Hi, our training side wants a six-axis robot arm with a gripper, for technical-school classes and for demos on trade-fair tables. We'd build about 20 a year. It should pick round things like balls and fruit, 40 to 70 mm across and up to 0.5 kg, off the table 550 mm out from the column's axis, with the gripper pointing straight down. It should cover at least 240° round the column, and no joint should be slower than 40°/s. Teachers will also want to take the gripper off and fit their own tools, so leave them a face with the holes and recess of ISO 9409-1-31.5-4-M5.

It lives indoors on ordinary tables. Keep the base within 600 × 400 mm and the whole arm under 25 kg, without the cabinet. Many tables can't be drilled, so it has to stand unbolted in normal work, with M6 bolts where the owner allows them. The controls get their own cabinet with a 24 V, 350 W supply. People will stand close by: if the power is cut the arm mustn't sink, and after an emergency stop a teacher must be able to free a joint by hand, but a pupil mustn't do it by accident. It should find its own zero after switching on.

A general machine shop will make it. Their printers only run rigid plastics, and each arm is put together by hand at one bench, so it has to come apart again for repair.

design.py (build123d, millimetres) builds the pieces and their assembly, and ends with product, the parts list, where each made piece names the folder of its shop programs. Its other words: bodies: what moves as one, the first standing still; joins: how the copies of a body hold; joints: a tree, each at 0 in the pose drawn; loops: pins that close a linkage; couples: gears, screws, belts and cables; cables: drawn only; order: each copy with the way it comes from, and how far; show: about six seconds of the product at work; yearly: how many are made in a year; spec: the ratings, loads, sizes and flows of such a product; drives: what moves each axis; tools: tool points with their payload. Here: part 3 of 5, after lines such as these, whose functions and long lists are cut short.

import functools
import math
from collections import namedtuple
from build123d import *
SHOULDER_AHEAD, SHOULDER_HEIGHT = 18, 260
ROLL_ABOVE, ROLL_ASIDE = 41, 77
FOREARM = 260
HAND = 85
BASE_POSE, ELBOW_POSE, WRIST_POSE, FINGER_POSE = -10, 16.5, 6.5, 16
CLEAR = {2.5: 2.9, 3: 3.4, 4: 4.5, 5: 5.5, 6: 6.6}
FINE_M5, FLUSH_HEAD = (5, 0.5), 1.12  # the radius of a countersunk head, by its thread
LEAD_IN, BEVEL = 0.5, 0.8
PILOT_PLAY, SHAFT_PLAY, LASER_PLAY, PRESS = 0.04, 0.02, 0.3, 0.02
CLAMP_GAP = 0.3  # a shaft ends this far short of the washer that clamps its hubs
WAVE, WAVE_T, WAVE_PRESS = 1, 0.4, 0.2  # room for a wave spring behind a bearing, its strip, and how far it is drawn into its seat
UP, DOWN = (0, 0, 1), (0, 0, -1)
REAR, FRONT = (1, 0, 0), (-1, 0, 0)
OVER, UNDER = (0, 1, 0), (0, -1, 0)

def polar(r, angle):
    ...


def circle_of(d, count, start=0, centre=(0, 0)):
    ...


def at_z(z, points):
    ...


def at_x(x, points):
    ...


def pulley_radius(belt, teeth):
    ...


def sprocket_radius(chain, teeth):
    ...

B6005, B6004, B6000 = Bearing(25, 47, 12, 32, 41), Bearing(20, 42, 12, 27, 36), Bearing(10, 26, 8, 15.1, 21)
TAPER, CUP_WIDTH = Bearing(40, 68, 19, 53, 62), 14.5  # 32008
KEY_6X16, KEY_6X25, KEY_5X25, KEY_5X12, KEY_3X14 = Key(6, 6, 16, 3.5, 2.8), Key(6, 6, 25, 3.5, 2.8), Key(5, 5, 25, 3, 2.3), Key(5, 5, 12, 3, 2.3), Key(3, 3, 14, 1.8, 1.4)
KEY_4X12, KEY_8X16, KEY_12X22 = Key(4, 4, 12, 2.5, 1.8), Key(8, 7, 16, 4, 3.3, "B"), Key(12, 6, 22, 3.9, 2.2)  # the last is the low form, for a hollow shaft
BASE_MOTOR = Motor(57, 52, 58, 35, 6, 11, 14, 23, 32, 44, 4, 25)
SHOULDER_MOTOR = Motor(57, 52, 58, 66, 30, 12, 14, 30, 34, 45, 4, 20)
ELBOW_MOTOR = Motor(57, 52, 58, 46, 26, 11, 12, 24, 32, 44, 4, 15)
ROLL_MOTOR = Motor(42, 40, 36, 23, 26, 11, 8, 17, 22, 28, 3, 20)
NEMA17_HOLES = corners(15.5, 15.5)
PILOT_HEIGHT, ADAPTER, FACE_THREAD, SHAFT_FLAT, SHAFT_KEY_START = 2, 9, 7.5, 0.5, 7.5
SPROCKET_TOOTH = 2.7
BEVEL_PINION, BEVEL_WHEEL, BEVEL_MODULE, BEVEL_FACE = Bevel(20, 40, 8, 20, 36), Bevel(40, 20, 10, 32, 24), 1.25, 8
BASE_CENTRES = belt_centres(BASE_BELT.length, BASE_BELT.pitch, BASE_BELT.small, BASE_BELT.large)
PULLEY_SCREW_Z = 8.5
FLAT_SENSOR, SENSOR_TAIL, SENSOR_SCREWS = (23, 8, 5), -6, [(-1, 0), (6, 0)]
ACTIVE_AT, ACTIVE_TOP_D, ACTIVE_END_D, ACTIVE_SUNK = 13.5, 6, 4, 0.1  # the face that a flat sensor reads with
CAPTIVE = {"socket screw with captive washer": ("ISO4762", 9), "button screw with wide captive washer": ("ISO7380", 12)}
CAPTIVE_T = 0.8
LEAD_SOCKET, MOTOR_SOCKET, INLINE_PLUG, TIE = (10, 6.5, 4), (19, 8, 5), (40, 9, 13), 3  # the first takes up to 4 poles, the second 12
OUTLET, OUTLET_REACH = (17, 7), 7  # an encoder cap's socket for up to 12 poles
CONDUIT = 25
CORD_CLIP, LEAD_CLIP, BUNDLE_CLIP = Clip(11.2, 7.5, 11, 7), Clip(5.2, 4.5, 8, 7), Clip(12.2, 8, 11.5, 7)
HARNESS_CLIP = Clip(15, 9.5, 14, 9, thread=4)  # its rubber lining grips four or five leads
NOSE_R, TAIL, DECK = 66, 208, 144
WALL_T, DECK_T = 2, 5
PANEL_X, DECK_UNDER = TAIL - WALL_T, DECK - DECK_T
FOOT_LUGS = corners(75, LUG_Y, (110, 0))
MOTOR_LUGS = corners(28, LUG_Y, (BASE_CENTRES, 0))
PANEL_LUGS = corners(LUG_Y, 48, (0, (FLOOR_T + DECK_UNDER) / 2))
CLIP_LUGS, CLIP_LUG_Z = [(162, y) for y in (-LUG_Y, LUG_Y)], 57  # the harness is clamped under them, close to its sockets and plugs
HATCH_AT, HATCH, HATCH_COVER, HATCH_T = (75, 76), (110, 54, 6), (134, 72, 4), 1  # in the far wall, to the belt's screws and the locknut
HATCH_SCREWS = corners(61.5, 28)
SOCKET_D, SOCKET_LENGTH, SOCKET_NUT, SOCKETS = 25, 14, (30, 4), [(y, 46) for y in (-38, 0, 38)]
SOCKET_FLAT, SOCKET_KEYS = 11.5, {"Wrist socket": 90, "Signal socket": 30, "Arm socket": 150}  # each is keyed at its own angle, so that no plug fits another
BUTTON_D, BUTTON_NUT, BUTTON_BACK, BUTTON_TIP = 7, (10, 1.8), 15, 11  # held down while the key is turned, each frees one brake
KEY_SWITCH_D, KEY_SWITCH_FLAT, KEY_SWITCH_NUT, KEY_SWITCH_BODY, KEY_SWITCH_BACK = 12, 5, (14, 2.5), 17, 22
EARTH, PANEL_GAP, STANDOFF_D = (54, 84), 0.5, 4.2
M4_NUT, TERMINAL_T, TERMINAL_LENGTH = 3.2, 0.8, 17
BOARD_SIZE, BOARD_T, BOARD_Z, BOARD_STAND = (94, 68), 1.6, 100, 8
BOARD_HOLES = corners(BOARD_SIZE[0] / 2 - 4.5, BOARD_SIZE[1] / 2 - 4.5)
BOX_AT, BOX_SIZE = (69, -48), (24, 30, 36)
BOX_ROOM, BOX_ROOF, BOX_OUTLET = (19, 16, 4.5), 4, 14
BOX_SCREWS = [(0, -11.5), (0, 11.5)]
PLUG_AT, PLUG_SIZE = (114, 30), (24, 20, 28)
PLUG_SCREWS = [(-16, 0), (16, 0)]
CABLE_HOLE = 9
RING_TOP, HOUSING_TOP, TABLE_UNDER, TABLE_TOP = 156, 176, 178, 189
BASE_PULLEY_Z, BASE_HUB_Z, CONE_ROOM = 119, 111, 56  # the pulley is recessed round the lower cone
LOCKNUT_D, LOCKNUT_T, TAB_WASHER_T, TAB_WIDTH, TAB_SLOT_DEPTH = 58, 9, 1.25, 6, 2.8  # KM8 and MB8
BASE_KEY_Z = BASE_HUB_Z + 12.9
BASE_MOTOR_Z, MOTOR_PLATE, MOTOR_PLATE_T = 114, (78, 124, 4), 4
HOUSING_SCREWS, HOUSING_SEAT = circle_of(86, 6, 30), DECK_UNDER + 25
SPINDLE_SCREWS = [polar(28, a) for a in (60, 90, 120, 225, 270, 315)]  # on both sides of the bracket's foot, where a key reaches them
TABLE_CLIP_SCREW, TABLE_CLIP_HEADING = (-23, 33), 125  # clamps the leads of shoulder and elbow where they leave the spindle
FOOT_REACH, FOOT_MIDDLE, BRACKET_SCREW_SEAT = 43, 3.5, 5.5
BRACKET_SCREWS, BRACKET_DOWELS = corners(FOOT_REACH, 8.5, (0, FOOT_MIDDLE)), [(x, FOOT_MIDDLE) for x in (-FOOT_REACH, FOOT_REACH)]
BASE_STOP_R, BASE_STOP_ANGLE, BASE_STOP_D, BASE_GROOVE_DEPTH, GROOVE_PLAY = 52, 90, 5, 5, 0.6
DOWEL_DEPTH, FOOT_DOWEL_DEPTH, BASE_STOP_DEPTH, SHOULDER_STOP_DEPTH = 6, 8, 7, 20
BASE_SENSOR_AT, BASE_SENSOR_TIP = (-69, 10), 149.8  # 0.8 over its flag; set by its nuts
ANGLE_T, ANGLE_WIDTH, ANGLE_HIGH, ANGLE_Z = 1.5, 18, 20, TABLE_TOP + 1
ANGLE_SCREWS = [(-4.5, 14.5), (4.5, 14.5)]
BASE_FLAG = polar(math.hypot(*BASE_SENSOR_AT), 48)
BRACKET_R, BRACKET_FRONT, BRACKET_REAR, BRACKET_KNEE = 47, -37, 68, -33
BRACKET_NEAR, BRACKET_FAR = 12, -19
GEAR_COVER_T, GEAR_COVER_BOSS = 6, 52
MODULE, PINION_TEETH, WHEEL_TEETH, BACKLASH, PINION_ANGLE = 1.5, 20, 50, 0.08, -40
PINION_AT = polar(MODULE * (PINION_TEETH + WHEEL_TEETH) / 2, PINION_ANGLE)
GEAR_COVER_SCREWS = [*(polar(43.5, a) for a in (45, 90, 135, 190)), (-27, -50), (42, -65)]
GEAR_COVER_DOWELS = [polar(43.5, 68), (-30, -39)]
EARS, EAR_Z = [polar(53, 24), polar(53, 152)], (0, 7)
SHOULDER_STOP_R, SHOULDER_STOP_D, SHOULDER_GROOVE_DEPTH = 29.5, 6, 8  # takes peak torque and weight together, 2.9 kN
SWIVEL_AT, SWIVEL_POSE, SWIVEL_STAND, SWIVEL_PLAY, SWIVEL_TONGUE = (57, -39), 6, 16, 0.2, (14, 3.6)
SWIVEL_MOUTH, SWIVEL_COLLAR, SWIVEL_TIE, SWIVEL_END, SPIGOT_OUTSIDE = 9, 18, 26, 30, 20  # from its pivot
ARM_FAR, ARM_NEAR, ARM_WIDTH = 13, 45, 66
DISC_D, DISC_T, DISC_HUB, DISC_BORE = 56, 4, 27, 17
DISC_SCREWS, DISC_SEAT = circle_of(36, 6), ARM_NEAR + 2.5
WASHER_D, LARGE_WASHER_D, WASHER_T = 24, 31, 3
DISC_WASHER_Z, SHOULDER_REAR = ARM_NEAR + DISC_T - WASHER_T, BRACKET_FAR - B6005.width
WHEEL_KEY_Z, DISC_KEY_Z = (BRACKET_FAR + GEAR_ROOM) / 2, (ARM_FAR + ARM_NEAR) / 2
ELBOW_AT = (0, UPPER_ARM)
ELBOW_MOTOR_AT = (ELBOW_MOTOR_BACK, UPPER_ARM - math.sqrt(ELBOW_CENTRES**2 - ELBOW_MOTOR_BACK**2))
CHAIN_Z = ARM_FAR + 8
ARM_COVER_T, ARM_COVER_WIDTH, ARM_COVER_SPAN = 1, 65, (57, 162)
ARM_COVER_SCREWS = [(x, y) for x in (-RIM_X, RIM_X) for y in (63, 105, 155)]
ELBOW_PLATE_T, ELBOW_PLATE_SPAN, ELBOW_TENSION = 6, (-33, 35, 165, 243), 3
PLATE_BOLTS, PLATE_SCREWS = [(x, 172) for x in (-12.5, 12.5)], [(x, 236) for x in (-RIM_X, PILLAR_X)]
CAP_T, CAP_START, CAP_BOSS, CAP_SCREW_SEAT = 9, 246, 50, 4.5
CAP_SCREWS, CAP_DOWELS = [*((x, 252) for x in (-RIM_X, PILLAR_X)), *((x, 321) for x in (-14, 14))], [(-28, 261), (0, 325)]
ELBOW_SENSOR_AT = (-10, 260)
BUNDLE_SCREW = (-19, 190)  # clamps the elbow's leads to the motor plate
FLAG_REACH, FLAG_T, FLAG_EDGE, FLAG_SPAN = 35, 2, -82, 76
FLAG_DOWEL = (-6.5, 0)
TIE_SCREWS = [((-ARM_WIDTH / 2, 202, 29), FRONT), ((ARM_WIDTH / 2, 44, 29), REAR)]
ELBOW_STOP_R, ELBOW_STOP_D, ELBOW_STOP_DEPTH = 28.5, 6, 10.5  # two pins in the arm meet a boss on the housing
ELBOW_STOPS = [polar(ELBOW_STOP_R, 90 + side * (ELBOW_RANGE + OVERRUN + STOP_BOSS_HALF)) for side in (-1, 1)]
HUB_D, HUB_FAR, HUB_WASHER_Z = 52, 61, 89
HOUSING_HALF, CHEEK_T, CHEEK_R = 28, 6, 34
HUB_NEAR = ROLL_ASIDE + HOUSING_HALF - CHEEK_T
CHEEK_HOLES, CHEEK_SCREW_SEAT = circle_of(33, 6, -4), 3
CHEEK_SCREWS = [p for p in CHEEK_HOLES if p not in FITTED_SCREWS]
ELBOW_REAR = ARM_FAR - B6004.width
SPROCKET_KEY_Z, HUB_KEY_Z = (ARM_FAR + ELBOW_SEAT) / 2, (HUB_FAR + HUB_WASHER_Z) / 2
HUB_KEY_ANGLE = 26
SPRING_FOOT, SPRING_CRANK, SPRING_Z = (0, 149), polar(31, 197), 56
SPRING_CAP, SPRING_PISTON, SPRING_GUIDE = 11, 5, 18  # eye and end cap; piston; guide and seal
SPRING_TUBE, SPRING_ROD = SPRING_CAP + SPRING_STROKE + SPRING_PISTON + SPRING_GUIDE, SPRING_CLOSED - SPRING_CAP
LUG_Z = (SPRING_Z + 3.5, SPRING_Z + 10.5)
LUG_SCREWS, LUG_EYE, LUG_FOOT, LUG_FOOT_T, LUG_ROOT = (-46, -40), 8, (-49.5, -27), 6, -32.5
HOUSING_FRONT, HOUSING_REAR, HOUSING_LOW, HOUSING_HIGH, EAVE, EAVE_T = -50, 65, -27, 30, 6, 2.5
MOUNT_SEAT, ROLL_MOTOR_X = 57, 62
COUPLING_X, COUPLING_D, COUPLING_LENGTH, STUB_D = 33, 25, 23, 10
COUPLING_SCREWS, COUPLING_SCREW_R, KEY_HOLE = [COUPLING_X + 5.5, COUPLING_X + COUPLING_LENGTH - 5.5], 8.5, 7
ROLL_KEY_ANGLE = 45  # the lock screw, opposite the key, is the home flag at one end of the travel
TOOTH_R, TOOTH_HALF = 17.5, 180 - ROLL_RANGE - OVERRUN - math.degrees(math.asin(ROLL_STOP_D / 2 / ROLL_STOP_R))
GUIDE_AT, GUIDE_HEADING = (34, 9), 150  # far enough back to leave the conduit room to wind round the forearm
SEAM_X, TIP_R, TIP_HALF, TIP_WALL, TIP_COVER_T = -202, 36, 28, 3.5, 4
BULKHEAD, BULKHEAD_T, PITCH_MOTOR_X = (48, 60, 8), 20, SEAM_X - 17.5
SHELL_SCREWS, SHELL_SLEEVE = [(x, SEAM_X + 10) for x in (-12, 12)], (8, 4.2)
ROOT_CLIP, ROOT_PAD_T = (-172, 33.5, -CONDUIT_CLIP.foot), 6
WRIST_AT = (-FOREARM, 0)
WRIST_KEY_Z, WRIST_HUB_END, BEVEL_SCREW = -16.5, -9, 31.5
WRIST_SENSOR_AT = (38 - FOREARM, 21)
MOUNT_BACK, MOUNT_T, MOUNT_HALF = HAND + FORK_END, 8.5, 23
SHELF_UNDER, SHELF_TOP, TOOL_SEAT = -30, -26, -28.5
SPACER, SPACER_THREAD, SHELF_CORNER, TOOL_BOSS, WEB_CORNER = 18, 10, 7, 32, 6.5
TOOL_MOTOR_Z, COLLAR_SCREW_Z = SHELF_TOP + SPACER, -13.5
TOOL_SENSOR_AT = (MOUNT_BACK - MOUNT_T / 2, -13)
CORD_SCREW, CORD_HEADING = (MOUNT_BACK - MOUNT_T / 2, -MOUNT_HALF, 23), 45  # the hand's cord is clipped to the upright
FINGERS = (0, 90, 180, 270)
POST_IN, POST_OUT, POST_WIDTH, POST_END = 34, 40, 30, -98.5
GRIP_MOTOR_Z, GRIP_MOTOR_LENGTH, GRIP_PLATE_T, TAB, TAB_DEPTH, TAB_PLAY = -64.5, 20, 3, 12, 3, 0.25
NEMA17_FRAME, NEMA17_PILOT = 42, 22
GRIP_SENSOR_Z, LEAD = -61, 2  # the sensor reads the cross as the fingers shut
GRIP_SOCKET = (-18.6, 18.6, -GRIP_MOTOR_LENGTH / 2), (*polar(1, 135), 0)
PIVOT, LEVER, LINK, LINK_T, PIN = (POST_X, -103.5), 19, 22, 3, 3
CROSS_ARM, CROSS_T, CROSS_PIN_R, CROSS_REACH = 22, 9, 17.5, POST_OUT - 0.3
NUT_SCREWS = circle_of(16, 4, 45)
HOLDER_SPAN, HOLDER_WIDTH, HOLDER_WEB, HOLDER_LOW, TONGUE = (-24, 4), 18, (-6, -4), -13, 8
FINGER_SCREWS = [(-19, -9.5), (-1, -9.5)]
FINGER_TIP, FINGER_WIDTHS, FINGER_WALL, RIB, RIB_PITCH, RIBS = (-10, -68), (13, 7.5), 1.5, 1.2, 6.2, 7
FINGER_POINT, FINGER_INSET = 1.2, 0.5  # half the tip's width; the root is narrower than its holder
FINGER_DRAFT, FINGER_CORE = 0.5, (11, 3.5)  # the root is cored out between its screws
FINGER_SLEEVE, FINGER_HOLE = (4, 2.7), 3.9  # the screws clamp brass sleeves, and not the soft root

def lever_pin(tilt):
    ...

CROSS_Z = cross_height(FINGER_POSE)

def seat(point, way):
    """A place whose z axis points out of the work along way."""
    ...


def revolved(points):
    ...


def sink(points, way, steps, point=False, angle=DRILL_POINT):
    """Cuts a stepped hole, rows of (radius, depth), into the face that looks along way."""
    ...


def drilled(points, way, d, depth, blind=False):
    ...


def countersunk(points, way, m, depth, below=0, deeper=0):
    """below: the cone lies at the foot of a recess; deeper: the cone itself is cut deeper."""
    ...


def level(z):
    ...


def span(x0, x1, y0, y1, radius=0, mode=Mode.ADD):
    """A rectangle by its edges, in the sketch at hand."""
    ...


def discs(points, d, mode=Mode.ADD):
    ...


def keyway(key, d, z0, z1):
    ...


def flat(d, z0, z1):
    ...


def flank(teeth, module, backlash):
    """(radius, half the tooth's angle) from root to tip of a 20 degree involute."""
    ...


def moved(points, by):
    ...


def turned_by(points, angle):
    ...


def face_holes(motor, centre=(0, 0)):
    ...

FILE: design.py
def make_finger():
    """A soft fin ray: pressed on its face, it curls round the work."""
    left, right = HOLDER_SPAN[0] + FINGER_INSET, HOLDER_SPAN[1] - FINGER_INSET
    x, tip = FINGER_TIP
    half = lambda y: FINGER_POINT + ((right - left) / 2 - FINGER_POINT) * (y - tip) / (HOLDER_LOW - tip)
    with BuildPart() as part:
        with BuildSketch():
            Polygon((left, HOLDER_WEB[0]), (left, HOLDER_LOW), (x - FINGER_POINT, tip), (x + FINGER_POINT, tip), (right, HOLDER_LOW), (right, HOLDER_WEB[0]), align=None)
            for k in range(RIBS + 1):
                high = HOLDER_LOW - 0.5 - k * RIB_PITCH
                low = high - RIB_PITCH + RIB
                if k == RIBS:
                    low += FINGER_WALL
                a, b = half(high) - FINGER_WALL, half(low) - FINGER_WALL
                Polygon((x - a, high), (x - b, low), (x + b, low), (x + a, high), align=None, mode=Mode.SUBTRACT)
            with Locations((x, FINGER_SCREWS[0][1])):
                Rectangle(*FINGER_CORE, mode=Mode.SUBTRACT)
        extrude(amount=FINGER_WIDTHS[0] / 2, both=True, taper=FINGER_DRAFT)
        drilled(at_z(FINGER_WIDTHS[0] / 2, FINGER_SCREWS), UP, FINGER_HOLE, FINGER_WIDTHS[0])
        with BuildSketch(Plane.YZ):  # it narrows toward the tip
            root, end = (w / 2 for w in FINGER_WIDTHS)
            Polygon((0, root), (HOLDER_LOW, root), (tip, end), (tip, -end), (HOLDER_LOW, -root), (0, -root), align=None)
        extrude(amount=30, both=True, mode=Mode.INTERSECT)
    return part.part


# ================================================================ bought parts
def lathed(points):
    with BuildPart() as part:
        add(revolved(points))
    return part.part


def hexagon(z, across_flats, height, mode=Mode.ADD):
    add(Solid.extrude(Face(Wire.make_polygon([(*polar(across_flats / math.sqrt(3), a), z) for a in range(0, 360, 60)])), (0, 0, height)), mode=mode)


@functools.cache
def make_screw(standard):
    """A socket screw by its standard's name; the origin is under the head, or on top of a flush one."""
    name, size = standard.split(" M")
    kind, washer_d = CAPTIVE.get(name, (name, 0))
    d, length = map(float, size.split("x"))
    r, lead, button = d / 2, 0.1 * d, 5.25 if d == 6 else 0.95 * d
    head_r, key = {2.5: 2.25, 3: 2.75, 4: 3.5, 5: 4.25, 6: 5}[d], {2.5: 2, 3: 2.5, 4: 3, 5: 4, 6: 5}[d]
    head = {
        "ISO4762": [(r, 0), (head_r, 0), (head_r, d - lead), (head_r - lead, d)],
        "ISO7380": [(r, 0), (button, 0), (button, 0.08 * d), (0.9 * button, 0.22 * d), (0.68 * button, 0.41 * d), (0.42 * button, 0.55 * d)],
        "ISO10642": [(r, -0.62 * d), (FLUSH_HEAD * d, 0)],
        "ISO4026": [(r, 0)],
    }[kind]
    if washer_d:
        length -= CAPTIVE_T
        head = [(r, 0), (washer_d / 2, 0), (washer_d / 2, CAPTIVE_T), *((x, z + CAPTIVE_T) for x, z in head[1:])]
    top = head[-1][1]
    with BuildPart() as part:
        add(revolved([(0, -length), (r - lead, -length), (r, lead - length), *head, (0, top)]))
        hexagon(top, key if kind == "ISO4762" else d / 2 if kind == "ISO4026" else 0.62 * d, -0.4 * d, Mode.SUBTRACT)
    return part.part


def make_shoulder_screw(shoulder, length, m, thread, play=2 * SHAFT_PLAY):
    with BuildPart() as part:
        r, head = (shoulder - play) / 2, 0.75 * shoulder
        add(revolved([(0, -thread), (m / 2, -thread), (m / 2, 0), (r, 0), (r, length), (head, length), (head, length + 3), (0, length + 3)]))
        hexagon(length + 3, min(m - 1, 3), -2, Mode.SUBTRACT)
    return part.part


@functools.cache
def make_nut(d, across_flats, height):
    with BuildPart() as part:
        hexagon(0, across_flats, height)
        drilled([(0, 0, height)], UP, d, height)
    return part.part


@functools.cache
def make_pin(d, length):
    return lathed([(0, 0), (0.4 * d, 0), (d / 2, 0.1 * d), (d / 2, length - 0.1 * d), (0.4 * d, length), (0, length)])

def make_knurled_pin(d, length):
    with BuildPart() as part:
        add(make_pin(d, length))
        with BuildSketch(level(0.7 * length)):
            with PolarLocations(d / 2 - 0.1, 12):
                RegularPolygon(0.2, 4)
        extrude(amount=0.25 * length)
    return part.part


@functools.cache
def make_key(key):
    """Lies along x, on z = 0."""
    with BuildPart() as part:
        with BuildSketch():
            (SlotOverall if key.form == "A" else Rectangle)(key.length - 0.1, key.width)
        extrude(amount=key.height)
    return part.part


def bearing_ring(inside, outside, width):
    a, b, c = inside / 2, outside / 2, 0.3
    return lathed([(a + c, 0), (b - c, 0), (b, c), (b, width - c), (b - c, width), (a + c, width), (a, width - c), (a, c)])


@functools.cache
def make_inner_ring(bearing):
    return bearing_ring(bearing.bore, bearing.inner_ring, bearing.width)


@functools.cache
def make_outer_ring(bearing):
    return bearing_ring(bearing.inner_ring + 0.1, bearing.outside, bearing.width)


def make_wave_spring(bearing):
    """Three waves, as squeezed into the room behind an outer ring; the room's floor is z = 0."""
    rise = (WAVE + WAVE_PRESS - WAVE_T) / 2
    rim = lambda d: Edge.make_spline([Vector(*polar(d / 2, a), rise * (1 + math.cos(math.radians(3 * a))) - WAVE_PRESS) for a in range(0, 360, 15)], periodic=True)
    with BuildPart() as part:
        add(Solid.extrude(Face.make_surface_from_curves(rim(bearing.abutment + 0.4), rim(bearing.outside - 0.6)), (0, 0, WAVE_T)))
    return part.part


def make_taper_cone():
    bore, back, r = TAPER.bore / 2, TAPER.inner_ring / 2, TAPER.outside / 2
    return lathed([(bore + 0.5, 0.5), (r - 6, 0.5), (r - 2, CUP_WIDTH), (back, CUP_WIDTH + 2), (back, TAPER.width), (bore + 0.8, TAPER.width), (bore, TAPER.width - 0.8), (bore, 1)])


def make_taper_cup():
    r = TAPER.outside / 2
    return lathed([(r - 6.1, 0), (r - 0.8, 0), (r, 0.8), (r, CUP_WIDTH), (r - 1.95, CUP_WIDTH)])


def make_locknut():
    with BuildPart() as part:
        with BuildSketch():
            Circle(LOCKNUT_D / 2)
            Circle(TAPER.bore / 2, mode=Mode.SUBTRACT)
            with PolarLocations(LOCKNUT_D / 2, 4):
                Rectangle(5, TAB_WIDTH, mode=Mode.SUBTRACT)
        extrude(amount=LOCKNUT_T)
    return part.part


def make_tab_washer():
    """Its inner tab lies in the spindle's slot, and one outer tab is bent down into the nut's."""
    root = LOCKNUT_D / 2 - 2.4
    with BuildPart() as part:
        with BuildSketch():
            Circle(25)
            with PolarLocations(27, 12, start_angle=360 / 13, angular_range=360 * 12 / 13):
                Rectangle(8, TAB_WIDTH - 1)
            span(0, root + TAB_WASHER_T, 0.5 - TAB_WIDTH / 2, TAB_WIDTH / 2 - 0.5)
            Circle(TAPER.bore / 2 + 0.1, mode=Mode.SUBTRACT)
            span(-TAPER.bore / 2 - 1, 2.5 - TAPER.bore / 2, -TAB_WIDTH / 2, TAB_WIDTH / 2)
        extrude(amount=TAB_WASHER_T)
        with BuildSketch():
            span(root, root + TAB_WASHER_T, 0.5 - TAB_WIDTH / 2, TAB_WIDTH / 2 - 0.5)
        extrude(amount=-3)
    return part.part


# A gearmotor's face is z = 0, with its shaft above and its body below.
def motor_frame(side, z0, z1, corner=0.11):
    h, c = side / 2, corner * side
    outline = [p for a in range(0, 360, 90) for p in turned_by([(h, h - c), (h - c, h)], a)]
    add(Solid.extrude(Face(Wire.make_polygon(at_z(z0, outline))), (0, 0, z1 - z0)))


def lead_socket(point, way, size=LEAD_SOCKET):
    """The keyed shroud that a lead's plug goes into"""
    length, width, height = size
    with BuildSketch(Plane(point, x_dir=OVER if way[2] else UP, z_dir=way)) as shroud:
        Rectangle(length, width)
        Rectangle(length - 2, width - 2, mode=Mode.SUBTRACT)
        span(-1, 1, 0, width / 2 - 0.4, mode=Mode.SUBTRACT)
    extrude(shroud.sketch, height, dir=way)


def output_face(m):
    add(revolved([(0, 0), ((m.pilot - PILOT_PLAY) / 2, 0), ((m.pilot - PILOT_PLAY) / 2, PILOT_HEIGHT - 0.3), (m.pilot / 2 - 0.3, PILOT_HEIGHT), (0, PILOT_HEIGHT)]))
    drilled(at_z(0, face_holes(m)), UP, m.screw, FACE_THREAD)
    through_bolt_holes(m)


def gear_room(m):
    """Radius, top and floor of the room for the planets."""
    return m.barrel / 2 - 4, -min(FACE_THREAD + 2, m.gearbox / 2), 2 - m.gearbox


def through_bolt_holes(m):
    """The flat gearmotor is held by long screws from its back."""
    if not m.encoder:
        drilled(at_z(0, NEMA17_HOLES), UP, CLEAR[3], m.gearbox + m.stack + m.tail)


def make_gearbox(m):
    r, top, floor = gear_room(m)
    with BuildPart() as part:
        Cylinder(m.barrel / 2, m.gearbox, align=(Align.CENTER, Align.CENTER, Align.MAX))
        motor_frame(m.frame, -m.gearbox, ADAPTER - m.gearbox if m.encoder else 0, 0.07)
        output_face(m)
        sink([(0, 0, PILOT_HEIGHT)], UP, [(w, PILOT_HEIGHT - z) for w, z in ((m.shaft / 2 + 0.05, PILOT_HEIGHT), (m.shaft / 2 + 0.05, top), (r, top), (r, floor), (3.05, floor), (3.05, -m.gearbox))])
        if m.encoder:  # plug over the input clamp
            drilled([(m.barrel / 2, 0, ADAPTER + 4 - m.gearbox)], REAR, 4, 2)
    return part.part


def output_shaft(m, start):
    keyed = m.shaft > 8
    r = (m.shaft - SHAFT_PLAY * keyed) / 2
    add(revolved([(0, start), (r, start), (r, m.shaft_length - LEAD_IN), (r - LEAD_IN, m.shaft_length), (0, m.shaft_length)]))
    if keyed:
        width = 5 if m.shaft > 12 else 4
        add(Solid.make_box(m.shaft / 2 + 0.4 * width, width, 13, Plane((0, -width / 2, SHAFT_KEY_START))))
    else:
        flat(m.shaft, PILOT_HEIGHT + 1, m.shaft_length)


def make_gearbox_output(m):
    r, top, floor = gear_room(m)
    with BuildPart() as part:
        output_shaft(m, top - 1)
        add(Solid.make_cylinder(r - 1, 2, Plane((0, 0, top - 2.2))))
        for x, y in circle_of(r + 3, 3):  # planets, without their teeth
            add(Solid.make_cylinder((r - 3) / 2 - 0.1, top - floor - 2.5, Plane((x, y, floor + 0.5))))
    return part.part


def make_angle_gearbox(m):
    """The right-angle head, with the planetary stage along -y."""
    half, axis = m.barrel / 2, Plane((0, 0, -m.frame / 2), x_dir=REAR, z_dir=OVER)
    with BuildPart() as stage:
        Cylinder(half - 1, m.gearbox, align=(Align.CENTER, Align.CENTER, Align.MAX))
        motor_frame(m.frame, -m.gearbox, ADAPTER - m.gearbox, 0.07)
    with BuildPart() as part:
        with BuildSketch():
            RectangleRounded(m.barrel, m.barrel, 3)
        extrude(amount=-m.frame)
        add(axis.location * stage.part)
        output_face(m)
        sink([(0, 0, PILOT_HEIGHT)], UP, [(m.shaft / 2 + 0.05, 0), (m.shaft / 2 + 0.05, 14), (20, 14), (20, 48)])
        drilled([(0, -m.gearbox, -m.frame / 2)], UNDER, 6.1, m.gearbox)
    return part.part


def make_angle_output(m):
    with BuildPart() as part:
        output_shaft(m, -45.8)
        add(revolved([(0, -12.2), (19, -12.2), (19, -16), (10.5, -25), (10.5, -32), (0, -32)]))  # bevel wheel, without its teeth
    return part.part


def make_stator(m):
    with BuildPart() as part:
        motor_frame(m.frame, -m.gearbox - m.stack, -m.gearbox)
        drilled([(0, 0, -m.gearbox)], UP, 0.6 * m.frame, m.stack)
        through_bolt_holes(m)
    return part.part


def make_rotor(m):
    front, back = -m.gearbox - 0.2, 0.2 - m.gearbox - m.stack
    end, drum = back - m.tail - (m.encoder - 4 if m.encoder else -1), 0.3 * m.frame - 0.1
    with BuildPart() as part:
        add(revolved([(0, end), (3, end), (3, back), (drum, back), (drum, front), (3, front), (3, gear_room(m)[1] - 2.7), (0, gear_room(m)[1] - 2.7)]))
        if m.tail > 10:  # the brake's disc
            add(Solid.make_cylinder(0.36 * m.frame, 4, Plane((0, 0, back - 10))))
    return part.part


def brake_socket(m):
    return -m.frame / 2, 0, -m.gearbox - m.stack - m.tail / 2


def end_socket(m):
    return -8, 0, -m.gearbox - m.stack - m.tail - m.encoder


def make_motor_tail(m):
    """The rear end bell; a long one houses a spring-applied brake."""
    top = -m.gearbox - m.stack
    with BuildPart() as part:
        motor_frame(m.frame, top - m.tail, top)
        drilled([(0, 0, top)], UP, 6.1, m.tail)
        if m.tail > 10:
            drilled([(0, 0, top - 5.4)], UP, 0.75 * m.frame, 4.6)
        if m.tail > 10 and m.frame > NEMA17_FRAME:  # the small brake shares its motor's socket
            lead_socket(brake_socket(m), FRONT)
        if not m.encoder:
            lead_socket(end_socket(m), DOWN)
        through_bolt_holes(m)
    return part.part


def encoder_outlet(m):
    """The mouth of the socket on the encoder's cap, which looks toward the shaft's end."""
    return 0, (m.frame + OUTLET[1]) / 2 + 0.2, -m.gearbox - m.stack - m.tail + OUTLET_REACH


def make_encoder(m, outlet=True):
    top = -m.gearbox - m.stack - m.tail
    with BuildPart() as part:
        motor_frame(41, top - m.encoder, top)
        if outlet:
            with BuildSketch(Plane.XZ.offset(-m.frame / 2 - 0.2)):
                span(-OUTLET[0] / 2, OUTLET[0] / 2, top - m.encoder + 1, top + OUTLET_REACH, 0.5)
            extrude(amount=-OUTLET[1])
            with BuildSketch(Plane(encoder_outlet(m))):  # the keyed room for the plug
                Rectangle(OUTLET[0] - 2, OUTLET[1] - 2)
                span(-1, 1, 0, OUTLET[1] / 2 - 0.4)
            extrude(amount=-OUTLET_REACH, mode=Mode.SUBTRACT)
            with BuildSketch(Plane.XZ.offset(-20)):
                span(-6, 6, top - m.encoder + 1.5, top - 0.5)
            extrude(amount=19 - m.frame / 2)
        else:
            lead_socket(end_socket(m), DOWN, MOTOR_SOCKET)
        drilled([(0, 0, top)], UP, 6.4, m.encoder - 3)
    return part.part


def make_grip_stator():
    with BuildPart() as part:
        motor_frame(NEMA17_FRAME, -GRIP_MOTOR_LENGTH, 0)
        Cylinder(NEMA17_PILOT / 2, PILOT_HEIGHT, align=(Align.CENTER, Align.CENTER, Align.MIN))
        sink([(0, 0, PILOT_HEIGHT)], UP, [(4.05, 0), (4.05, 6), (12.6, 6), (12.6, GRIP_MOTOR_LENGTH - 1)])
        drilled(at_z(0, NEMA17_HOLES), UP, 3, 4.5)
        lead_socket(*GRIP_SOCKET)
    return part.part


def make_lead_screw():
    low, end = 3.2 - GRIP_MOTOR_LENGTH, GRIP_MOTOR_Z - POST_END
    return lathed([(0, low), (12.5, low), (12.5, -4.2), (4, -4.2), (4, end - 0.8), (3.2, end), (0, end)])


def make_lead_nut():
    with BuildPart() as part:
        add(revolved([(4, -CROSS_T), (5.1, -CROSS_T), (5.1, 0), (11, 0), (11, 3.5), (4, 3.5)]))
        drilled(at_z(3.5, NUT_SCREWS), UP, 3, 3.5)
    return part.part


def make_pulley(belt, teeth, bore, key, hubs=(), set_screw=None):
    """It stands on z = 0. hubs: rows of (diameter, from, to); set_screw: size and height. Small pulleys have flanges."""
    r, width, groove = pulley_radius(belt, teeth), belt.width + 2, 0.62 * belt.pitch
    with BuildPart() as part:
        with BuildSketch():
            Circle(r)
            with PolarLocations(r, teeth):
                SlotOverall(2 * belt.tooth + 0.2, groove, mode=Mode.SUBTRACT)
        extrude(amount=width)
        flanges = [(2 * r + 4, 0, 0.8), (2 * r + 4, width - 0.8, width)] * (teeth == belt.small)
        for d, z0, z1 in (*hubs, *flanges):
            add(Solid.make_cylinder(d / 2, z1 - z0, Plane((0, 0, z0))))
        if r > 40:
            add(revolved([(hubs[0][0] / 2, 0), (r - 6, 0), (r - 6, width - 5), (hubs[0][0] / 2, width - 5)]), mode=Mode.SUBTRACT)
            drilled([(0, 0, width)], UP, CONE_ROOM, width - hubs[0][2])
        drilled([(0, 0, 50)], UP, bore, 60)
        keyway(key, bore, -10, 50)
        if set_screw:  # opposite the key
            drilled([(-r - 1, 0, set_screw[1])], FRONT, set_screw[0], r + 1)
    return part.part


def open_drive(large, small, centres):
    """Angle at which a belt leaves its wheels, and the length of a free run."""
    return math.degrees(math.acos((large - small) / centres)), math.sqrt(centres**2 - (large - small) ** 2)


def loop_round(large, small, centres):
    """The large wheel's axis is the origin, and the small one lies along +x."""
    angle, _ = open_drive(large, small, centres)
    a, b = polar(large, angle), moved([polar(small, angle)], (centres, 0))[0]
    c, d = (b[0], -b[1]), (a[0], -a[1])
    return Face(Wire([Edge.make_line(a, b), Edge.make_three_point_arc(b, (centres + small, 0), c), Edge.make_line(c, d), Edge.make_three_point_arc(d, (-large, 0), a)]))


def along_runs(radius, angle, distances):
    return [(x, side * y) for s in distances for x, y in moved([polar(radius, angle)], polar(s, angle - 90)) for side in (-1, 1)]


def make_belt(belt, centres):
    large, small = pulley_radius(belt, belt.large), pulley_radius(belt, belt.small)
    angle, run = open_drive(large, small, centres)
    with BuildPart() as part:
        with BuildSketch(level(1)):
            add(loop_round(large + belt.back, small + belt.back, centres))
            add(loop_round(large, small, centres), mode=Mode.SUBTRACT)
            free = [s for s in range(0, int(run), belt.pitch) if math.sqrt(2 * large * belt.tooth) + belt.pitch < s < run - math.sqrt(2 * small * belt.tooth) - belt.pitch]
            discs(along_runs(large - 0.22 * belt.tooth, angle, free), 0.58 * belt.pitch)  # left off round the pulleys
        extrude(amount=belt.width)
    return part.part


def make_sprocket(chain, teeth, bore, key, hub, set_screw=0):
    """The chain's middle plane is z = 0. hub: diameter, from and to."""
    r, half = sprocket_radius(chain, teeth), (chain.rows + SPROCKET_TOOTH) / 2
    with BuildSketch() as row:
        Circle(chain.pitch * (0.6 + 1 / math.tan(math.pi / teeth)) / 2)
        with PolarLocations(r, teeth):
            Circle(chain.bush / 2 + 0.05, mode=Mode.SUBTRACT)
            Polygon((-0.7, -1.5), (3, -3.2), (3, 3.2), (-0.7, 1.5), align=None, mode=Mode.SUBTRACT)
    with BuildPart() as part:
        for z in (-half, half - SPROCKET_TOOTH):
            extrude(level(z) * row.sketch, SPROCKET_TOOTH, dir=UP)
        Cylinder(r - chain.plate / 2, 2 * half)  # the groove between the rows, to ANSI B29.1, is drawn out to the chain's plates
        add(Solid.make_cylinder(hub[0] / 2, hub[2] - hub[1], Plane((0, 0, hub[1]))))
        drilled([(0, 0, hub[2])], UP, bore, hub[2] - hub[1])
        keyway(key, bore, *hub[1:])
        if set_screw:  # between the rows, opposite the key
            drilled([(-r, 0, 0)], FRONT, set_screw, r)
    return part.part


def make_chain(chain, centres):
    large, small = sprocket_radius(chain, chain.large), sprocket_radius(chain, chain.small)
    angle, run = open_drive(large, small, centres)
    with BuildSketch() as plates:  # drawn as bands
        add(loop_round(large + chain.plate / 2, small + chain.plate / 2, centres))
        add(loop_round(large - chain.plate / 2, small - chain.plate / 2, centres), mode=Mode.SUBTRACT)
    with BuildPart() as part:
        inner, outer = (chain.rows - chain.inside) / 2, (chain.rows + chain.inside) / 2
        for z0, z1 in ((-chain.rows, -outer), (-inner, inner), (outer, chain.rows)):
            extrude(level(z0) * plates.sketch, z1 - z0, dir=UP)
        with BuildSketch():  # bushes, left off round the sprockets
            discs(along_runs(large, angle, [k * chain.pitch for k in range(3, int(run / chain.pitch) - 1)]), chain.bush)
        extrude(amount=chain.width / 2, both=True)
    return part.part


def make_bevel_gear(gear):
    """Its pitch cone's apex is the origin. The wheel is keyed, the pinion has a set screw."""
    cone, pitch = math.atan2(gear.teeth, gear.mate), BEVEL_MODULE * gear.teeth / 2
    c, s = math.cos(cone), math.sin(cone)
    side = [(r * c, a / c, pitch * c / s - (r - pitch / c) * s) for r, a in flank(gear.teeth / c, BEVEL_MODULE, 0.1)][::2]
    rays = [(r / z, k * 360 / gear.teeth + a) for k in range(gear.teeth) for r, a, z in [(r, -a, z) for r, a, z in side] + side[::-1]]
    root, tip = ((r + out * c, z - out * s) for (r, _, z), out in ((side[0], -0.7), (side[-1], 0.4)))
    toe = lambda p: tuple(v * (1 - BEVEL_FACE * s / pitch) for v in p)
    with BuildPart() as part:
        add(Solid.make_loft([Wire.make_polygon([(*polar(slope * z, a), z) for slope, a in rays]) for z in (toe(tip)[1] - 1, root[1] + 1)], ruled=True))
        add(revolved([(0, toe(root)[1]), toe(root), toe(tip), tip, root, (0, root[1])]), mode=Mode.INTERSECT)
        add(revolved([(0, root[1] - 0.1), (gear.hub / 2, root[1] - 0.1), (gear.hub / 2, gear.back - 1), (7, gear.back - 1), (7, gear.back), (0, gear.back)]))
        if gear.teeth > gear.mate:
            add(Solid.make_cylinder(8, root[1] + WRIST_HUB_END, Plane((0, 0, -WRIST_HUB_END))))
            keyway(KEY_3X14, gear.bore, 0, gear.back)
        else:
            drilled([(gear.hub / 2, 0, BEVEL_SCREW)], REAR, 4, gear.hub / 2)
        drilled([(0, 0, gear.back)], UP, gear.bore, gear.back)
    return part.part


def make_coupling():
    with BuildPart() as part:
        add(Solid.make_cylinder(COUPLING_D / 2, COUPLING_LENGTH, Plane((0, 0, COUPLING_X))))
        drilled([(0, 0, COUPLING_X)], DOWN, STUB_D, COUPLING_LENGTH / 2)
        drilled([(0, 0, COUPLING_X)], DOWN, ROLL_MOTOR.shaft, COUPLING_LENGTH)
        add(Solid.make_box(COUPLING_D, 1, COUPLING_LENGTH, Plane((0, -0.5, COUPLING_X))), mode=Mode.SUBTRACT)
        sink([(COUPLING_SCREW_R, 12, z) for z in COUPLING_SCREWS], OVER, [(3, 0), (3, 8.5), (1.7, 8.5), (1.7, 12), (1.5, 12), (1.5, 24)])
    return part.part


def make_barrel_sensor(d, length):
    """Its sensing face is z = 0, and looks up."""
    return lathed([(0, -length), (d / 2 - 0.6, -length), (d / 2, 0.6 - length), (d / 2, -2), (d / 2 - 0.4, -2), (d / 2 - 0.4, 0), (0, 0)])


def make_flat_sensor(ahead=False):
    """Two screws hold it, and its lead leaves the -x end. It reads with the top of its other end, or ahead with that end's face."""
    length, width, height = FLAT_SENSOR
    with BuildPart() as part:
        with BuildSketch():
            span(SENSOR_TAIL, SENSOR_TAIL + length, -width / 2, width / 2, 1)
        extrude(amount=height)
        countersunk(at_z(height, SENSOR_SCREWS), UP, 3, height)
        if ahead:
            drilled([(SENSOR_TAIL + length, 0, height / 2)], REAR, ACTIVE_END_D, ACTIVE_SUNK)
        else:
            drilled([(ACTIVE_AT, 0, height)], UP, ACTIVE_TOP_D, ACTIVE_SUNK)
    return part.part


def make_socket(key_angle):
    r = SOCKET_D / 2
    with BuildPart() as part:
        add(revolved([(0, -SOCKET_LENGTH), (r, -SOCKET_LENGTH), (r, 0), (r + 2.5, 0), (r + 2.5, 3), (r, 3), (r, 13), (r - 1.5, 13), (r - 1.5, 5), (0, 5)]))
        with BuildSketch(level(5)):
            discs([polar(r - 1.8, key_angle)], 3)
        extrude(amount=8)
        with BuildSketch():
            span(-r, r, -r, -SOCKET_FLAT)
        extrude(amount=-SOCKET_LENGTH, mode=Mode.SUBTRACT)
    return part.part


def make_push_button():
    """Its shoulder, which lies against the panel's inside, is z = 0."""
    with BuildPart() as part:
        add(revolved([(0, -10), (4.75, -10), (4.75, 0), (BUTTON_D / 2, 0), (BUTTON_D / 2, 6), (2, 6), (2, BUTTON_TIP), (0, BUTTON_TIP)]))
        with BuildSketch(level(-10)):
            with Locations((-2, 0), (2, 0)):
                Rectangle(2, 0.6)
        extrude(amount=10 - BUTTON_BACK)
    return part.part


def make_key_switch():
    """Its bezel, which lies on the panel's outside, stands on z = 0; the key is drawn out."""
    r = KEY_SWITCH_D / 2
    with BuildPart() as part:
        add(revolved([(0, -KEY_SWITCH_BODY), (r, -KEY_SWITCH_BODY), (r, 0), (r + 1.5, 0), (r + 1.5, 2), (r, 3), (0, 3)]))
        with BuildSketch():
            span(-r, r, -r, -KEY_SWITCH_FLAT)
        extrude(amount=-KEY_SWITCH_BODY, mode=Mode.SUBTRACT)
        with BuildSketch(level(3)):
            Rectangle(1.5, 5)
        extrude(amount=-10, mode=Mode.SUBTRACT)
        with BuildSketch(level(-KEY_SWITCH_BODY)):
            with Locations((-2, 0), (2, 0)):
                Rectangle(2, 0.6)
        extrude(amount=KEY_SWITCH_BODY - KEY_SWITCH_BACK)
    return part.part


def make_clinch_nut():
    return lathed([(1.5, -0.9), (STANDOFF_D / 2, -0.9), (STANDOFF_D / 2, 0), (3.15, 0), (3.15, 1.5), (1.5, 1.5)])


def make_ring_terminal():
    """Its barrel lies toward -y."""
    with BuildPart() as part:
        with BuildSketch():
            Circle(4)
            span(-2, 2, -9, 0)
            Circle(2.15, mode=Mode.SUBTRACT)
        extrude(amount=TERMINAL_T)
        add(Solid.make_cylinder(2.2, TERMINAL_LENGTH - 8, Plane((0, -8, 0), z_dir=UNDER)))
    return part.part


def make_harness_plug():
    with BuildPart() as part:
        with BuildSketch():
            RectangleRounded(2 * PLUG_SCREWS[1][0] + 8, 12, 3)
            discs(PLUG_SCREWS, CLEAR[3], Mode.SUBTRACT)
        extrude(amount=2)
        for z0, z1, less in ((0, 15, 0), (15, 17, 3), (17, PLUG_SIZE[2], 1)):
            with BuildSketch(level(z0)):
                RectangleRounded(PLUG_SIZE[0] - less, PLUG_SIZE[1] - less, 2)
            extrude(amount=z1 - z0)
    return part.part


def make_cable_bush():
    """Its flange stands on z = 0."""
    r = CABLE_HOLE / 2 + 0.2
    return lathed([(2.5, -6), (r - 0.6, -6), (r, -5), (r, 0), (r + 1.2, 0), (r + 1.2, 1.5), (2.5, 1.5)])


def make_clip(clip):
    """The cable runs along x; the foot lies toward +y."""
    holes = [(x, clip.foot) for x in clip.screws]
    with BuildPart() as part:
        with BuildSketch():
            span(-clip.width / 2, clip.width / 2, -2, clip.foot)
            span(-clip.width / 2, clip.width / 2, 0, clip.foot + clip.thread + 0.5, 3.4)
            discs(holes, CLEAR[clip.thread], Mode.SUBTRACT)
        extrude(amount=2)
        with BuildSketch(Plane.YZ):
            discs([(0, clip.stand)], 2 * clip.stand - 0.6)
            if clip.latch:
                span(-clip.latch / 2, clip.latch / 2, clip.stand, 2 * clip.stand + clip.latch, 1)
        extrude(amount=clip.width / 2, both=True)
        r = clip.bore / 2
        mouth = [(r + clip.flare, 0), (r, 3 * clip.flare)] if clip.flare else [(r, 0)]
        sink([(clip.width / 2, 0, clip.stand)], REAR, [*mouth, *((x, clip.width - z) for x, z in mouth[::-1])])
    return part.part


def make_conduit_swivel():
    """Its pivot is the z axis; the conduit leaves along +x."""
    (width, t), axis = SWIVEL_TONGUE, Pos(0, 0, SWIVEL_STAND) * Rot(0, 90, 0)
    collar, spigot, bore = CONDUIT / 2 - 0.5, SPIGOT_OUTSIDE / 2, HARNESS_CLIP.bore / 2
    with BuildPart() as part:
        with BuildSketch(level(SWIVEL_PLAY)):
            Circle(width / 2)
            span(0, SWIVEL_COLLAR, -width / 2, width / 2)
            Circle(2.6, mode=Mode.SUBTRACT)
        extrude(amount=t)
        with BuildSketch(level(SWIVEL_PLAY)):
            span(SWIVEL_MOUTH, SWIVEL_COLLAR, -width / 2, width / 2)
        extrude(amount=SWIVEL_STAND - bore - 1)
        add(axis * revolved([(bore + 1, SWIVEL_MOUTH), (collar, SWIVEL_MOUTH), (collar, SWIVEL_COLLAR), (spigot, SWIVEL_COLLAR), (spigot, SWIVEL_END), (bore, SWIVEL_END), (bore, SWIVEL_MOUTH + 2)]))
    return part.part


def make_shell_sleeve():
    d, height = SHELL_SLEEVE
    with BuildPart() as part:
        Cylinder(d / 2, height, align=(Align.CENTER, Align.CENTER, Align.MIN))
        countersunk([(0, 0, height)], UP, 3, height)
    return part.part


def make_inline_plug():
    """A mated pair along x, with its latch toward +y."""
    length, width, height = INLINE_PLUG
    with BuildPart() as part:
        with BuildSketch():
            span(-length / 2, 0, -width / 2, width / 2, 1)
            span(-2, length / 2, 0.8 - width / 2, width / 2 - 0.8, 1)
            span(-5, 7, 0, width / 2 + 1.5, 0.5)
        extrude(amount=height / 2, both=True)
    return part.part


def make_spacer():
    """Its stud goes down into the shelf."""
    with BuildPart() as part:
        hexagon(0, 5.5, SPACER)
        add(Solid.make_cylinder(1.5, SHELF_TOP - SHELF_UNDER, Plane((0, 0, SHELF_UNDER - SHELF_TOP))))
        drilled([(0, 0, SPACER)], UP, 3, SPACER_THREAD)
    return part.part


def make_spring_tube():
    """The gas spring lies along x from the eye of its tube."""
    with BuildPart() as part:
        add(Rot(0, 90, 0) * revolved([(0, 3), (4.5, 3), (6, 8), (6, SPRING_TUBE - 10), (5.4, SPRING_TUBE - 9), (6, SPRING_TUBE - 8), (6, SPRING_TUBE - 1), (5, SPRING_TUBE), (0, SPRING_TUBE)]))
        add(revolved([(0, -6.8), (5, -6.8), (7, -4), (7, 4), (5, 6.8), (0, 6.8)]))
        sink([(SPRING_TUBE, 0, 0)], REAR, [(2.03, 0), (2.03, SPRING_GUIDE), (5, SPRING_GUIDE), (5, SPRING_TUBE - SPRING_CAP)])
        drilled([(0, 0, 7)], UP, 6, 15)
    return part.part


def make_spring_rod():
    with BuildPart() as part:
        add(Rot(0, 90, 0) * revolved([(0, -SPRING_ROD), (4.97, -SPRING_ROD), (4.97, SPRING_PISTON - SPRING_ROD), (2, SPRING_PISTON - SPRING_ROD), (2, -12), (3, -11), (3, -2), (0, -2)]))
        Cylinder(4.8, 6.6)
        drilled([(0, 0, 4)], UP, 5, 8)
    return part.part


# ================================================================ where everything stands
BASE = Location()
PANEL = Plane((PANEL_X, 0, 0), x_dir=OVER, z_dir=REAR).location
HATCH_FACE = Plane((HATCH_AT[0], NOSE_R, HATCH_AT[1]), x_dir=FRONT, z_dir=OVER).location
BOARD = Plane((PANEL_X - BOARD_STAND, 0, BOARD_Z), x_dir=UNDER, z_dir=FRONT).location
BASE_DRIVE = Pos(BASE_CENTRES, 0, BASE_MOTOR_Z) * Rot(0, 0, -90)
TURRET = Rot(0, 0, BASE_POSE)
ANGLE = TURRET * Pos(BRACKET_FRONT - SHOULDER_AHEAD, BASE_SENSOR_AT[1], ANGLE_Z)
SHOULDER = TURRET * Pos(-SHOULDER_AHEAD, 0, SHOULDER_HEIGHT) * Rot(90, 0, 0)
SHOULDER_DRIVE = SHOULDER * Pos(*PINION_AT, BRACKET_FAR - GEAR_COVER_T)
PINION_TURN = Rot(0, 0, PINION_ANGLE * (1 + WHEEL_TEETH / PINION_TEETH) + 180 + 180 / PINION_TEETH)
ELBOW_DRIVE = SHOULDER * Pos(*ELBOW_MOTOR_AT, ARM_FAR - ELBOW_PLATE_T)
ELBOW_STACK = ELBOW_DRIVE * Pos(0, 0, -ELBOW_MOTOR.frame / 2) * Rot(-90, 0, 0)
ELBOW = SHOULDER * Pos(*ELBOW_AT) * Rot(0, 0, ELBOW_POSE)
HUB = ELBOW * Rot(0, 0, HUB_KEY_ANGLE)
ROLL = ELBOW * Pos(0, ROLL_ABOVE, ROLL_ASIDE)
AXIAL = ROLL * Rot(0, 90, 0)
ROLL_KEYED = AXIAL * Rot(0, 0, ROLL_KEY_ANGLE)
ROLL_DRIVE = AXIAL * Pos(0, 0, ROLL_MOTOR_X) * Rot(0, 180, 0)
PITCH_DRIVE = AXIAL * Pos(0, 0, PITCH_MOTOR_X) * Rot(0, 180, 0)
BEVEL_TURN = 180 / BEVEL_PINION.teeth + WRIST_POSE * BEVEL_WHEEL.teeth / BEVEL_PINION.teeth
BEVEL_APEX = AXIAL * Pos(0, 0, -FOREARM) * Rot(0, 0, BEVEL_TURN)
WRIST = ROLL * Pos(*WRIST_AT) * Rot(0, 0, WRIST_POSE)
TOOL = WRIST * Pos(-HAND, 0, 0) * Rot(-90, 0, 0)
TOOL_DRIVE = TOOL * Pos(0, 0, TOOL_MOTOR_Z) * Rot(0, 180, 0)
GRIP_DRIVE = TOOL * Pos(0, 0, GRIP_MOTOR_Z) * Rot(180, 0, 0)
CROSS = TOOL * Pos(0, 0, CROSS_Z) * Rot(0, 0, FINGERS[1])
POSTS = [TOOL * Rot(0, 0, a) for a in FINGERS]
HOLDERS = [post * Pos(PIVOT[0], 0, PIVOT[1]) * Rot(90, 0, 0) * Rot(0, 0, FINGER_POSE) for post in POSTS]
LINK_ANGLE = math.degrees(math.atan2(lever_pin(FINGER_POSE)[1] - CROSS_Z, lever_pin(FINGER_POSE)[0] - CROSS_PIN_R))
LINKS = [post * Pos(CROSS_PIN_R, 0, CROSS_Z) * Rot(90, 0, 0) * Rot(0, 0, LINK_ANGLE) for post in POSTS]


def spring_line(elbow):
    """From the gas spring's foot to its crank, with the forearm this far below square."""
    return Vector(*moved(turned_by([SPRING_CRANK], elbow), ELBOW_AT)[0]) - Vector(*SPRING_FOOT)


SPRING_LENGTH = spring_line(ELBOW_POSE).length
SPRING = SHOULDER * Pos(*SPRING_FOOT, SPRING_Z) * Rot(0, 0, math.degrees(math.atan2(spring_line(ELBOW_POSE).Y, spring_line(ELBOW_POSE).X)))
CONDUIT_FOOT = SHOULDER * Pos(*SWIVEL_AT, BRACKET_NEAR) * Rot(0, 0, SWIVEL_POSE)
PEDESTAL_CLIPS = [Plane((x, y, CLIP_LUG_Z), x_dir=FRONT if y > 0 else REAR, z_dir=DOWN).location * Pos(0, -HARNESS_CLIP.foot, 0) for x, y in CLIP_LUGS]
TABLE_CLIP = TURRET * Pos(*TABLE_CLIP_SCREW, TABLE_TOP) * Rot(0, 0, TABLE_CLIP_HEADING) * Pos(0, -HARNESS_CLIP.foot, 0)
ARM_CLIP = SHOULDER * Plane((*BUNDLE_SCREW, ARM_FAR - ELBOW_PLATE_T), x_dir=OVER, z_dir=DOWN).location * Pos(0, -BUNDLE_CLIP.foot, 0)
CABLE_BUSHES = [Pos(*BOX_AT, DECK), seat((BOX_AT[0] + BOX_SIZE[0] / 2, BOX_AT[1], DECK + BOX_OUTLET), REAR)]
GUIDE = ROLL * Pos(*GUIDE_AT, -HOUSING_HALF) * Rot(0, 0, GUIDE_HEADING) * Rot(0, 180, 0)
FOREARM_CLIP = ROLL * Plane(ROOT_CLIP, x_dir=FRONT, z_dir=OVER).location
WRIST_CLIP = TOOL * seat(CORD_SCREW, UNDER) * Rot(0, 0, 180 + CORD_HEADING) * Pos(0, -CORD_CLIP.foot, 0)
HAND_CLIP = POSTS[3] * seat((POST_OUT, -LEAD_CLIP.foot, GRIP_SENSOR_Z - SENSOR_SCREWS[0][0]), REAR)
# The conduit is tied at its foot, part-way up its loop and above the forearm.
TIES = [CONDUIT_FOOT * Pos(SWIVEL_TIE, 0, SWIVEL_STAND), SHOULDER * Pos(91, 195, 137) * Rot(0, 0, 107) * Rot(0, 9, 0), ROLL * Pos(-95, 34, -35) * Rot(0, 10, 170)]
TIE_BODIES = ("conduit swivel", "upper arm", "elbow housing")
PLUG = SHOULDER * Pos(-63, 81, -26) * Rot(0, 0, 62) * Rot(0, -13, 0)
FLAT_SENSORS = [
    SHOULDER * Pos(*ELBOW_SENSOR_AT, ARM_FAR - CAP_T) * Rot(180, 0, 0),
    ROLL * Pos(*WRIST_SENSOR_AT, -TIP_HALF) * Rot(0, 180, 0),
    TOOL * Plane((TOOL_SENSOR_AT[0], MOUNT_HALF, TOOL_SENSOR_AT[1]), x_dir=DOWN, z_dir=OVER).location,
    POSTS[1] * seat((POST_OUT + FLAT_SENSOR[2], 0, GRIP_SENSOR_Z), REAR) * Rot(180, 0, 0),  # turned over, so that it looks into the post's window
]
FLAT_SENSOR_BODIES = ("upper arm", "forearm", "wrist", "hand")
ROLL_SENSOR_TIP = -TOOTH_R - 0.1


def on(body, frame, points, way):
    return [(body, frame * seat(p, way)) for p in points]


def on_shaft(body, frame, key, d, z):
    return [(body, frame * Pos(d / 2 - key.shaft_depth, 0, z) * Rot(0, 90, 0))]


def finger_parts(points, way):
    return [copy for k, holder in enumerate(HOLDERS, 1) for copy in on(f"finger {k}", holder, points, way)]


def clip_screws(body, place, clip):
    return on(body, place, [(x, clip.foot, 2) for x in clip.screws], UP)


def sensor_screws(*sensors):
    return [copy for k in sensors for copy in on(FLAT_SENSOR_BODIES[k], FLAT_SENSORS[k], at_z(FLAT_SENSOR[2], SENSOR_SCREWS), UP)]


def shell_screws(height):
    return [copy for way in (OVER, UNDER) for copy in on("forearm", AXIAL, [(x, way[1] * height, z) for x, z in SHELL_SCREWS], way)]


def key_name(key):
    return f"DIN 6885 {key.form} parallel key {key.width} x {key.height} x {key.length}"


KEYS = {key_name(key): key for key in (KEY_6X16, KEY_6X25, KEY_5X25, KEY_5X12, KEY_3X14, KEY_8X16, KEY_12X22)}
NUTS = {"ISO4032 M3": (3, 5.5, 2.4), "ISO4032 M4": (4, 7, M4_NUT), "ISO4035 M5x0.5": (5, 8, 2.5)}
ELBOW_FACE = ARM_FAR - ELBOW_PLATE_T

# Small standard parts: the standard, and the body and place of each copy. Each goes in against its own z.
# Screws are A2-70, the blackened ones 12.9; all that go into metal take medium threadlocker. Those that clamp plastics are tightened to half torque.
HARDWARE = {
    "Floor screw": ("ISO10642 M4x8", on("base", BASE, at_z(0, FOOT_LUGS), DOWN)),
    "Housing screw": ("ISO4762 M5x25", on("base", BASE, at_z(HOUSING_SEAT, HOUSING_SCREWS), UP)),
    "Base flag screw": ("ISO4762 M5x6", on("base", BASE, [(*BASE_FLAG, DECK)], UP)),
    "Base motor screw": ("ISO10642 M4x10", on("base", BASE_DRIVE, at_z(MOTOR_PLATE_T, face_holes(BASE_MOTOR)), UP)),
    "Base pulley screw": ("ISO4026 M4x4", on("base output", BASE_DRIVE, [(-BASE_MOTOR.shaft / 2 - 4, 0, BASE_PULLEY_Z - BASE_MOTOR_Z + PULLEY_SCREW_Z)], FRONT)),
    "Motor plate screw": ("socket screw with captive washer M4x10", on("base", BASE, at_z(BASE_MOTOR_Z, MOTOR_LUGS), DOWN)),
    "Harness clip screw": ("ISO7380 M4x8", [copy for place in PEDESTAL_CLIPS for copy in clip_screws("base", place, HARNESS_CLIP)] + clip_screws("turntable", TABLE_CLIP, HARNESS_CLIP)),
    "Panel screw": ("ISO7380 M4x8", on("base", PANEL, at_z(WALL_T, PANEL_LUGS), UP)),
    "Hatch screw": ("ISO7380 M3x6", on("base", HATCH_FACE, at_z(HATCH_T, HATCH_SCREWS), UP)),
    "Board screw": ("ISO7380 M3x6", on("base", BOARD, at_z(BOARD_T, BOARD_HOLES), UP)),
    "Earth screw": ("ISO7380 M4x10", on("base", PANEL, [(*EARTH, WALL_T)], UP)),
    "Earth nut": ("ISO4032 M4", on("base", PANEL, [(*EARTH, z) for z in (0, -M4_NUT - TERMINAL_T)], DOWN)),
    "Box screw": ("ISO4762 M3x40", on("base", BASE, at_z(DECK + BOX_SIZE[2], moved(BOX_SCREWS, BOX_AT)), UP)),
    "Plug screw": ("ISO7380 M3x8", on("base", BASE, at_z(DECK + 2, moved(PLUG_SCREWS, PLUG_AT)), UP)),
    "Spindle screw": ("ISO10642 M4x10", on("turntable", TURRET, at_z(TABLE_TOP, SPINDLE_SCREWS), UP)),
    "Spindle key": (key_name(KEY_12X22), on_shaft("turntable", TURRET, KEY_12X22, TAPER.bore, BASE_KEY_Z)),
    "Bracket screw": ("ISO4762 M5x16", on("turntable", TURRET, at_z(TABLE_UNDER + BRACKET_SCREW_SEAT, BRACKET_SCREWS), DOWN)),
    "Bracket dowel": ("ISO2338 4x16", on("turntable", TURRET, at_z(TABLE_TOP - 8.5, BRACKET_DOWELS), UP)),
    "Base stop pin": ("hardened dowel pin 5x12", on("turntable", TURRET, [(*polar(BASE_STOP_R, BASE_STOP_ANGLE), TABLE_UNDER + BASE_STOP_DEPTH)], DOWN)),
    "Angle screw": ("ISO7380 M3x6", on("turntable", ANGLE, at_x(-ANGLE_T, ANGLE_SCREWS), FRONT)),
    "Base sensor nut": ("ISO4035 M5x0.5", on("turntable", TURRET, [(*BASE_SENSOR_AT, ANGLE_Z + ANGLE_T)], UP) + on("turntable", TURRET, [(*BASE_SENSOR_AT, ANGLE_Z)], DOWN)),
    "Gear cover screw": ("ISO4762 M3x12", on("turntable", SHOULDER, at_z(BRACKET_FAR - GEAR_COVER_T, GEAR_COVER_SCREWS), DOWN)),
    "Gear cover dowel": ("ISO2338 3x10", on("turntable", SHOULDER, at_z(BRACKET_FAR + DOWEL_DEPTH, GEAR_COVER_DOWELS), DOWN)),
    "Shoulder motor screw": ("ISO10642 M4x12", on("turntable", SHOULDER_DRIVE, at_z(GEAR_COVER_T, face_holes(SHOULDER_MOTOR)), UP)),
    "Shoulder sensor nut": ("ISO4035 M5x0.5", on("turntable", SHOULDER, at_z(EAR_Z[1], EARS), UP)),
    "Wheel key": (key_name(KEY_8X16), on_shaft("upper arm", SHOULDER, KEY_8X16, B6005.bore, WHEEL_KEY_Z)),
    "Disc key": (key_name(KEY_5X25), on_shaft("upper arm", SHOULDER, KEY_5X25, DISC_BORE, DISC_KEY_Z)),
    "Wheel end screw": ("ISO7380 M6x12", on("upper arm", SHOULDER, [(0, 0, SHOULDER_REAR - WASHER_T)], DOWN)),
    "Disc end screw": ("ISO7380 M6x12", on("upper arm", SHOULDER, [(0, 0, ARM_NEAR + DISC_T)], UP)),
    "Disc screw": ("ISO4762 M4x12", on("upper arm", SHOULDER, at_z(DISC_SEAT, DISC_SCREWS), UP)),
    "Shoulder stop pin": ("hardened dowel pin 6x28", on("upper arm", SHOULDER, [(0, SHOULDER_STOP_R, ARM_FAR + SHOULDER_STOP_DEPTH)], DOWN)),
    "Arm cover screw": ("ISO7380 M3x6", on("upper arm", SHOULDER, at_z(ARM_FAR - ARM_COVER_T, ARM_COVER_SCREWS), DOWN)),
    "Elbow motor screw": ("ISO10642 M4x12", on("upper arm", ELBOW_DRIVE, at_z(ELBOW_PLATE_T, face_holes(ELBOW_MOTOR)), UP)),
    "Sprocket screw": ("ISO4026 M3x3", on("elbow output", SHOULDER * Pos(*ELBOW_MOTOR_AT), [(-ELBOW_MOTOR.shaft / 2 - 3, 0, CHAIN_Z)], FRONT)),
    "Elbow plate bolt": ("button screw with wide captive washer M4x40", on("upper arm", SHOULDER, at_z(ARM_NEAR, PLATE_BOLTS), UP)),
    "Elbow plate screw": ("socket screw with captive washer M4x16", on("upper arm", SHOULDER, at_z(ELBOW_FACE, PLATE_SCREWS), DOWN)),
    "Bundle clip screw": ("ISO7380 M3x6", clip_screws("upper arm", ARM_CLIP, BUNDLE_CLIP)),
    "Cap screw": ("ISO4762 M4x12", on("upper arm", SHOULDER, at_z(ARM_FAR - CAP_T + CAP_SCREW_SEAT, CAP_SCREWS), DOWN)),
    "Cap dowel": ("ISO2338 3x12", on("upper arm", SHOULDER, at_z(ARM_FAR + DOWEL_DEPTH, CAP_DOWELS), DOWN)),
    "Elbow stop pin": ("hardened dowel pin 6x14", on("upper arm", SHOULDER, at_z(ARM_NEAR - ELBOW_STOP_DEPTH, moved(ELBOW_STOPS, ELBOW_AT)), UP)),
    "Tie nut": ("ISO4032 M3", [copy for p, way in TIE_SCREWS for copy in on("upper arm", SHOULDER, [p], way)]),
    "Tie screw": ("ISO4762 M3x6", [copy for p, way in TIE_SCREWS for copy in on("upper arm", SHOULDER, [Vector(p) + Vector(way) * 2.4], way)]),
    "Sensor screw": ("ISO10642 M3x10", sensor_screws(0, 1, 2)),
    "Grip sensor screw": ("ISO7380 M3x8", on("hand", FLAT_SENSORS[3], at_z(0, SENSOR_SCREWS), DOWN)),
    "Sprocket key": (key_name(KEY_6X16), on_shaft("elbow housing", HUB, KEY_6X16, B6004.bore, SPROCKET_KEY_Z)),
    "Hub key": (key_name(KEY_6X25), on_shaft("elbow housing", HUB, KEY_6X25, B6004.bore, HUB_KEY_Z)),
    "Sprocket end screw": ("ISO7380 M6x16", on("elbow housing", HUB, [(0, 0, ELBOW_REAR - WASHER_T - FLAG_T)], DOWN)),
    "Flag dowel": ("ISO2338 3x10", on("elbow housing", HUB, [(*FLAG_DOWEL, ELBOW_REAR + CLAMP_GAP + 5)], DOWN)),
    "Hub end screw": ("ISO4762 M6x12", on("elbow housing", HUB, [(0, 0, HUB_WASHER_Z + WASHER_T)], UP)),
    "Cheek screw": ("ISO4762 M3x12", on("elbow housing", ELBOW, at_z(HUB_NEAR + CHEEK_T - CHEEK_SCREW_SEAT, CHEEK_SCREWS), UP)),
    "Lug screw": ("ISO4762 M3x12", on("elbow housing", ELBOW, [(x, ROLL_ABOVE + HOUSING_LOW - LUG_FOOT_T, sum(LUG_Z) / 2) for x in LUG_SCREWS], UNDER)),
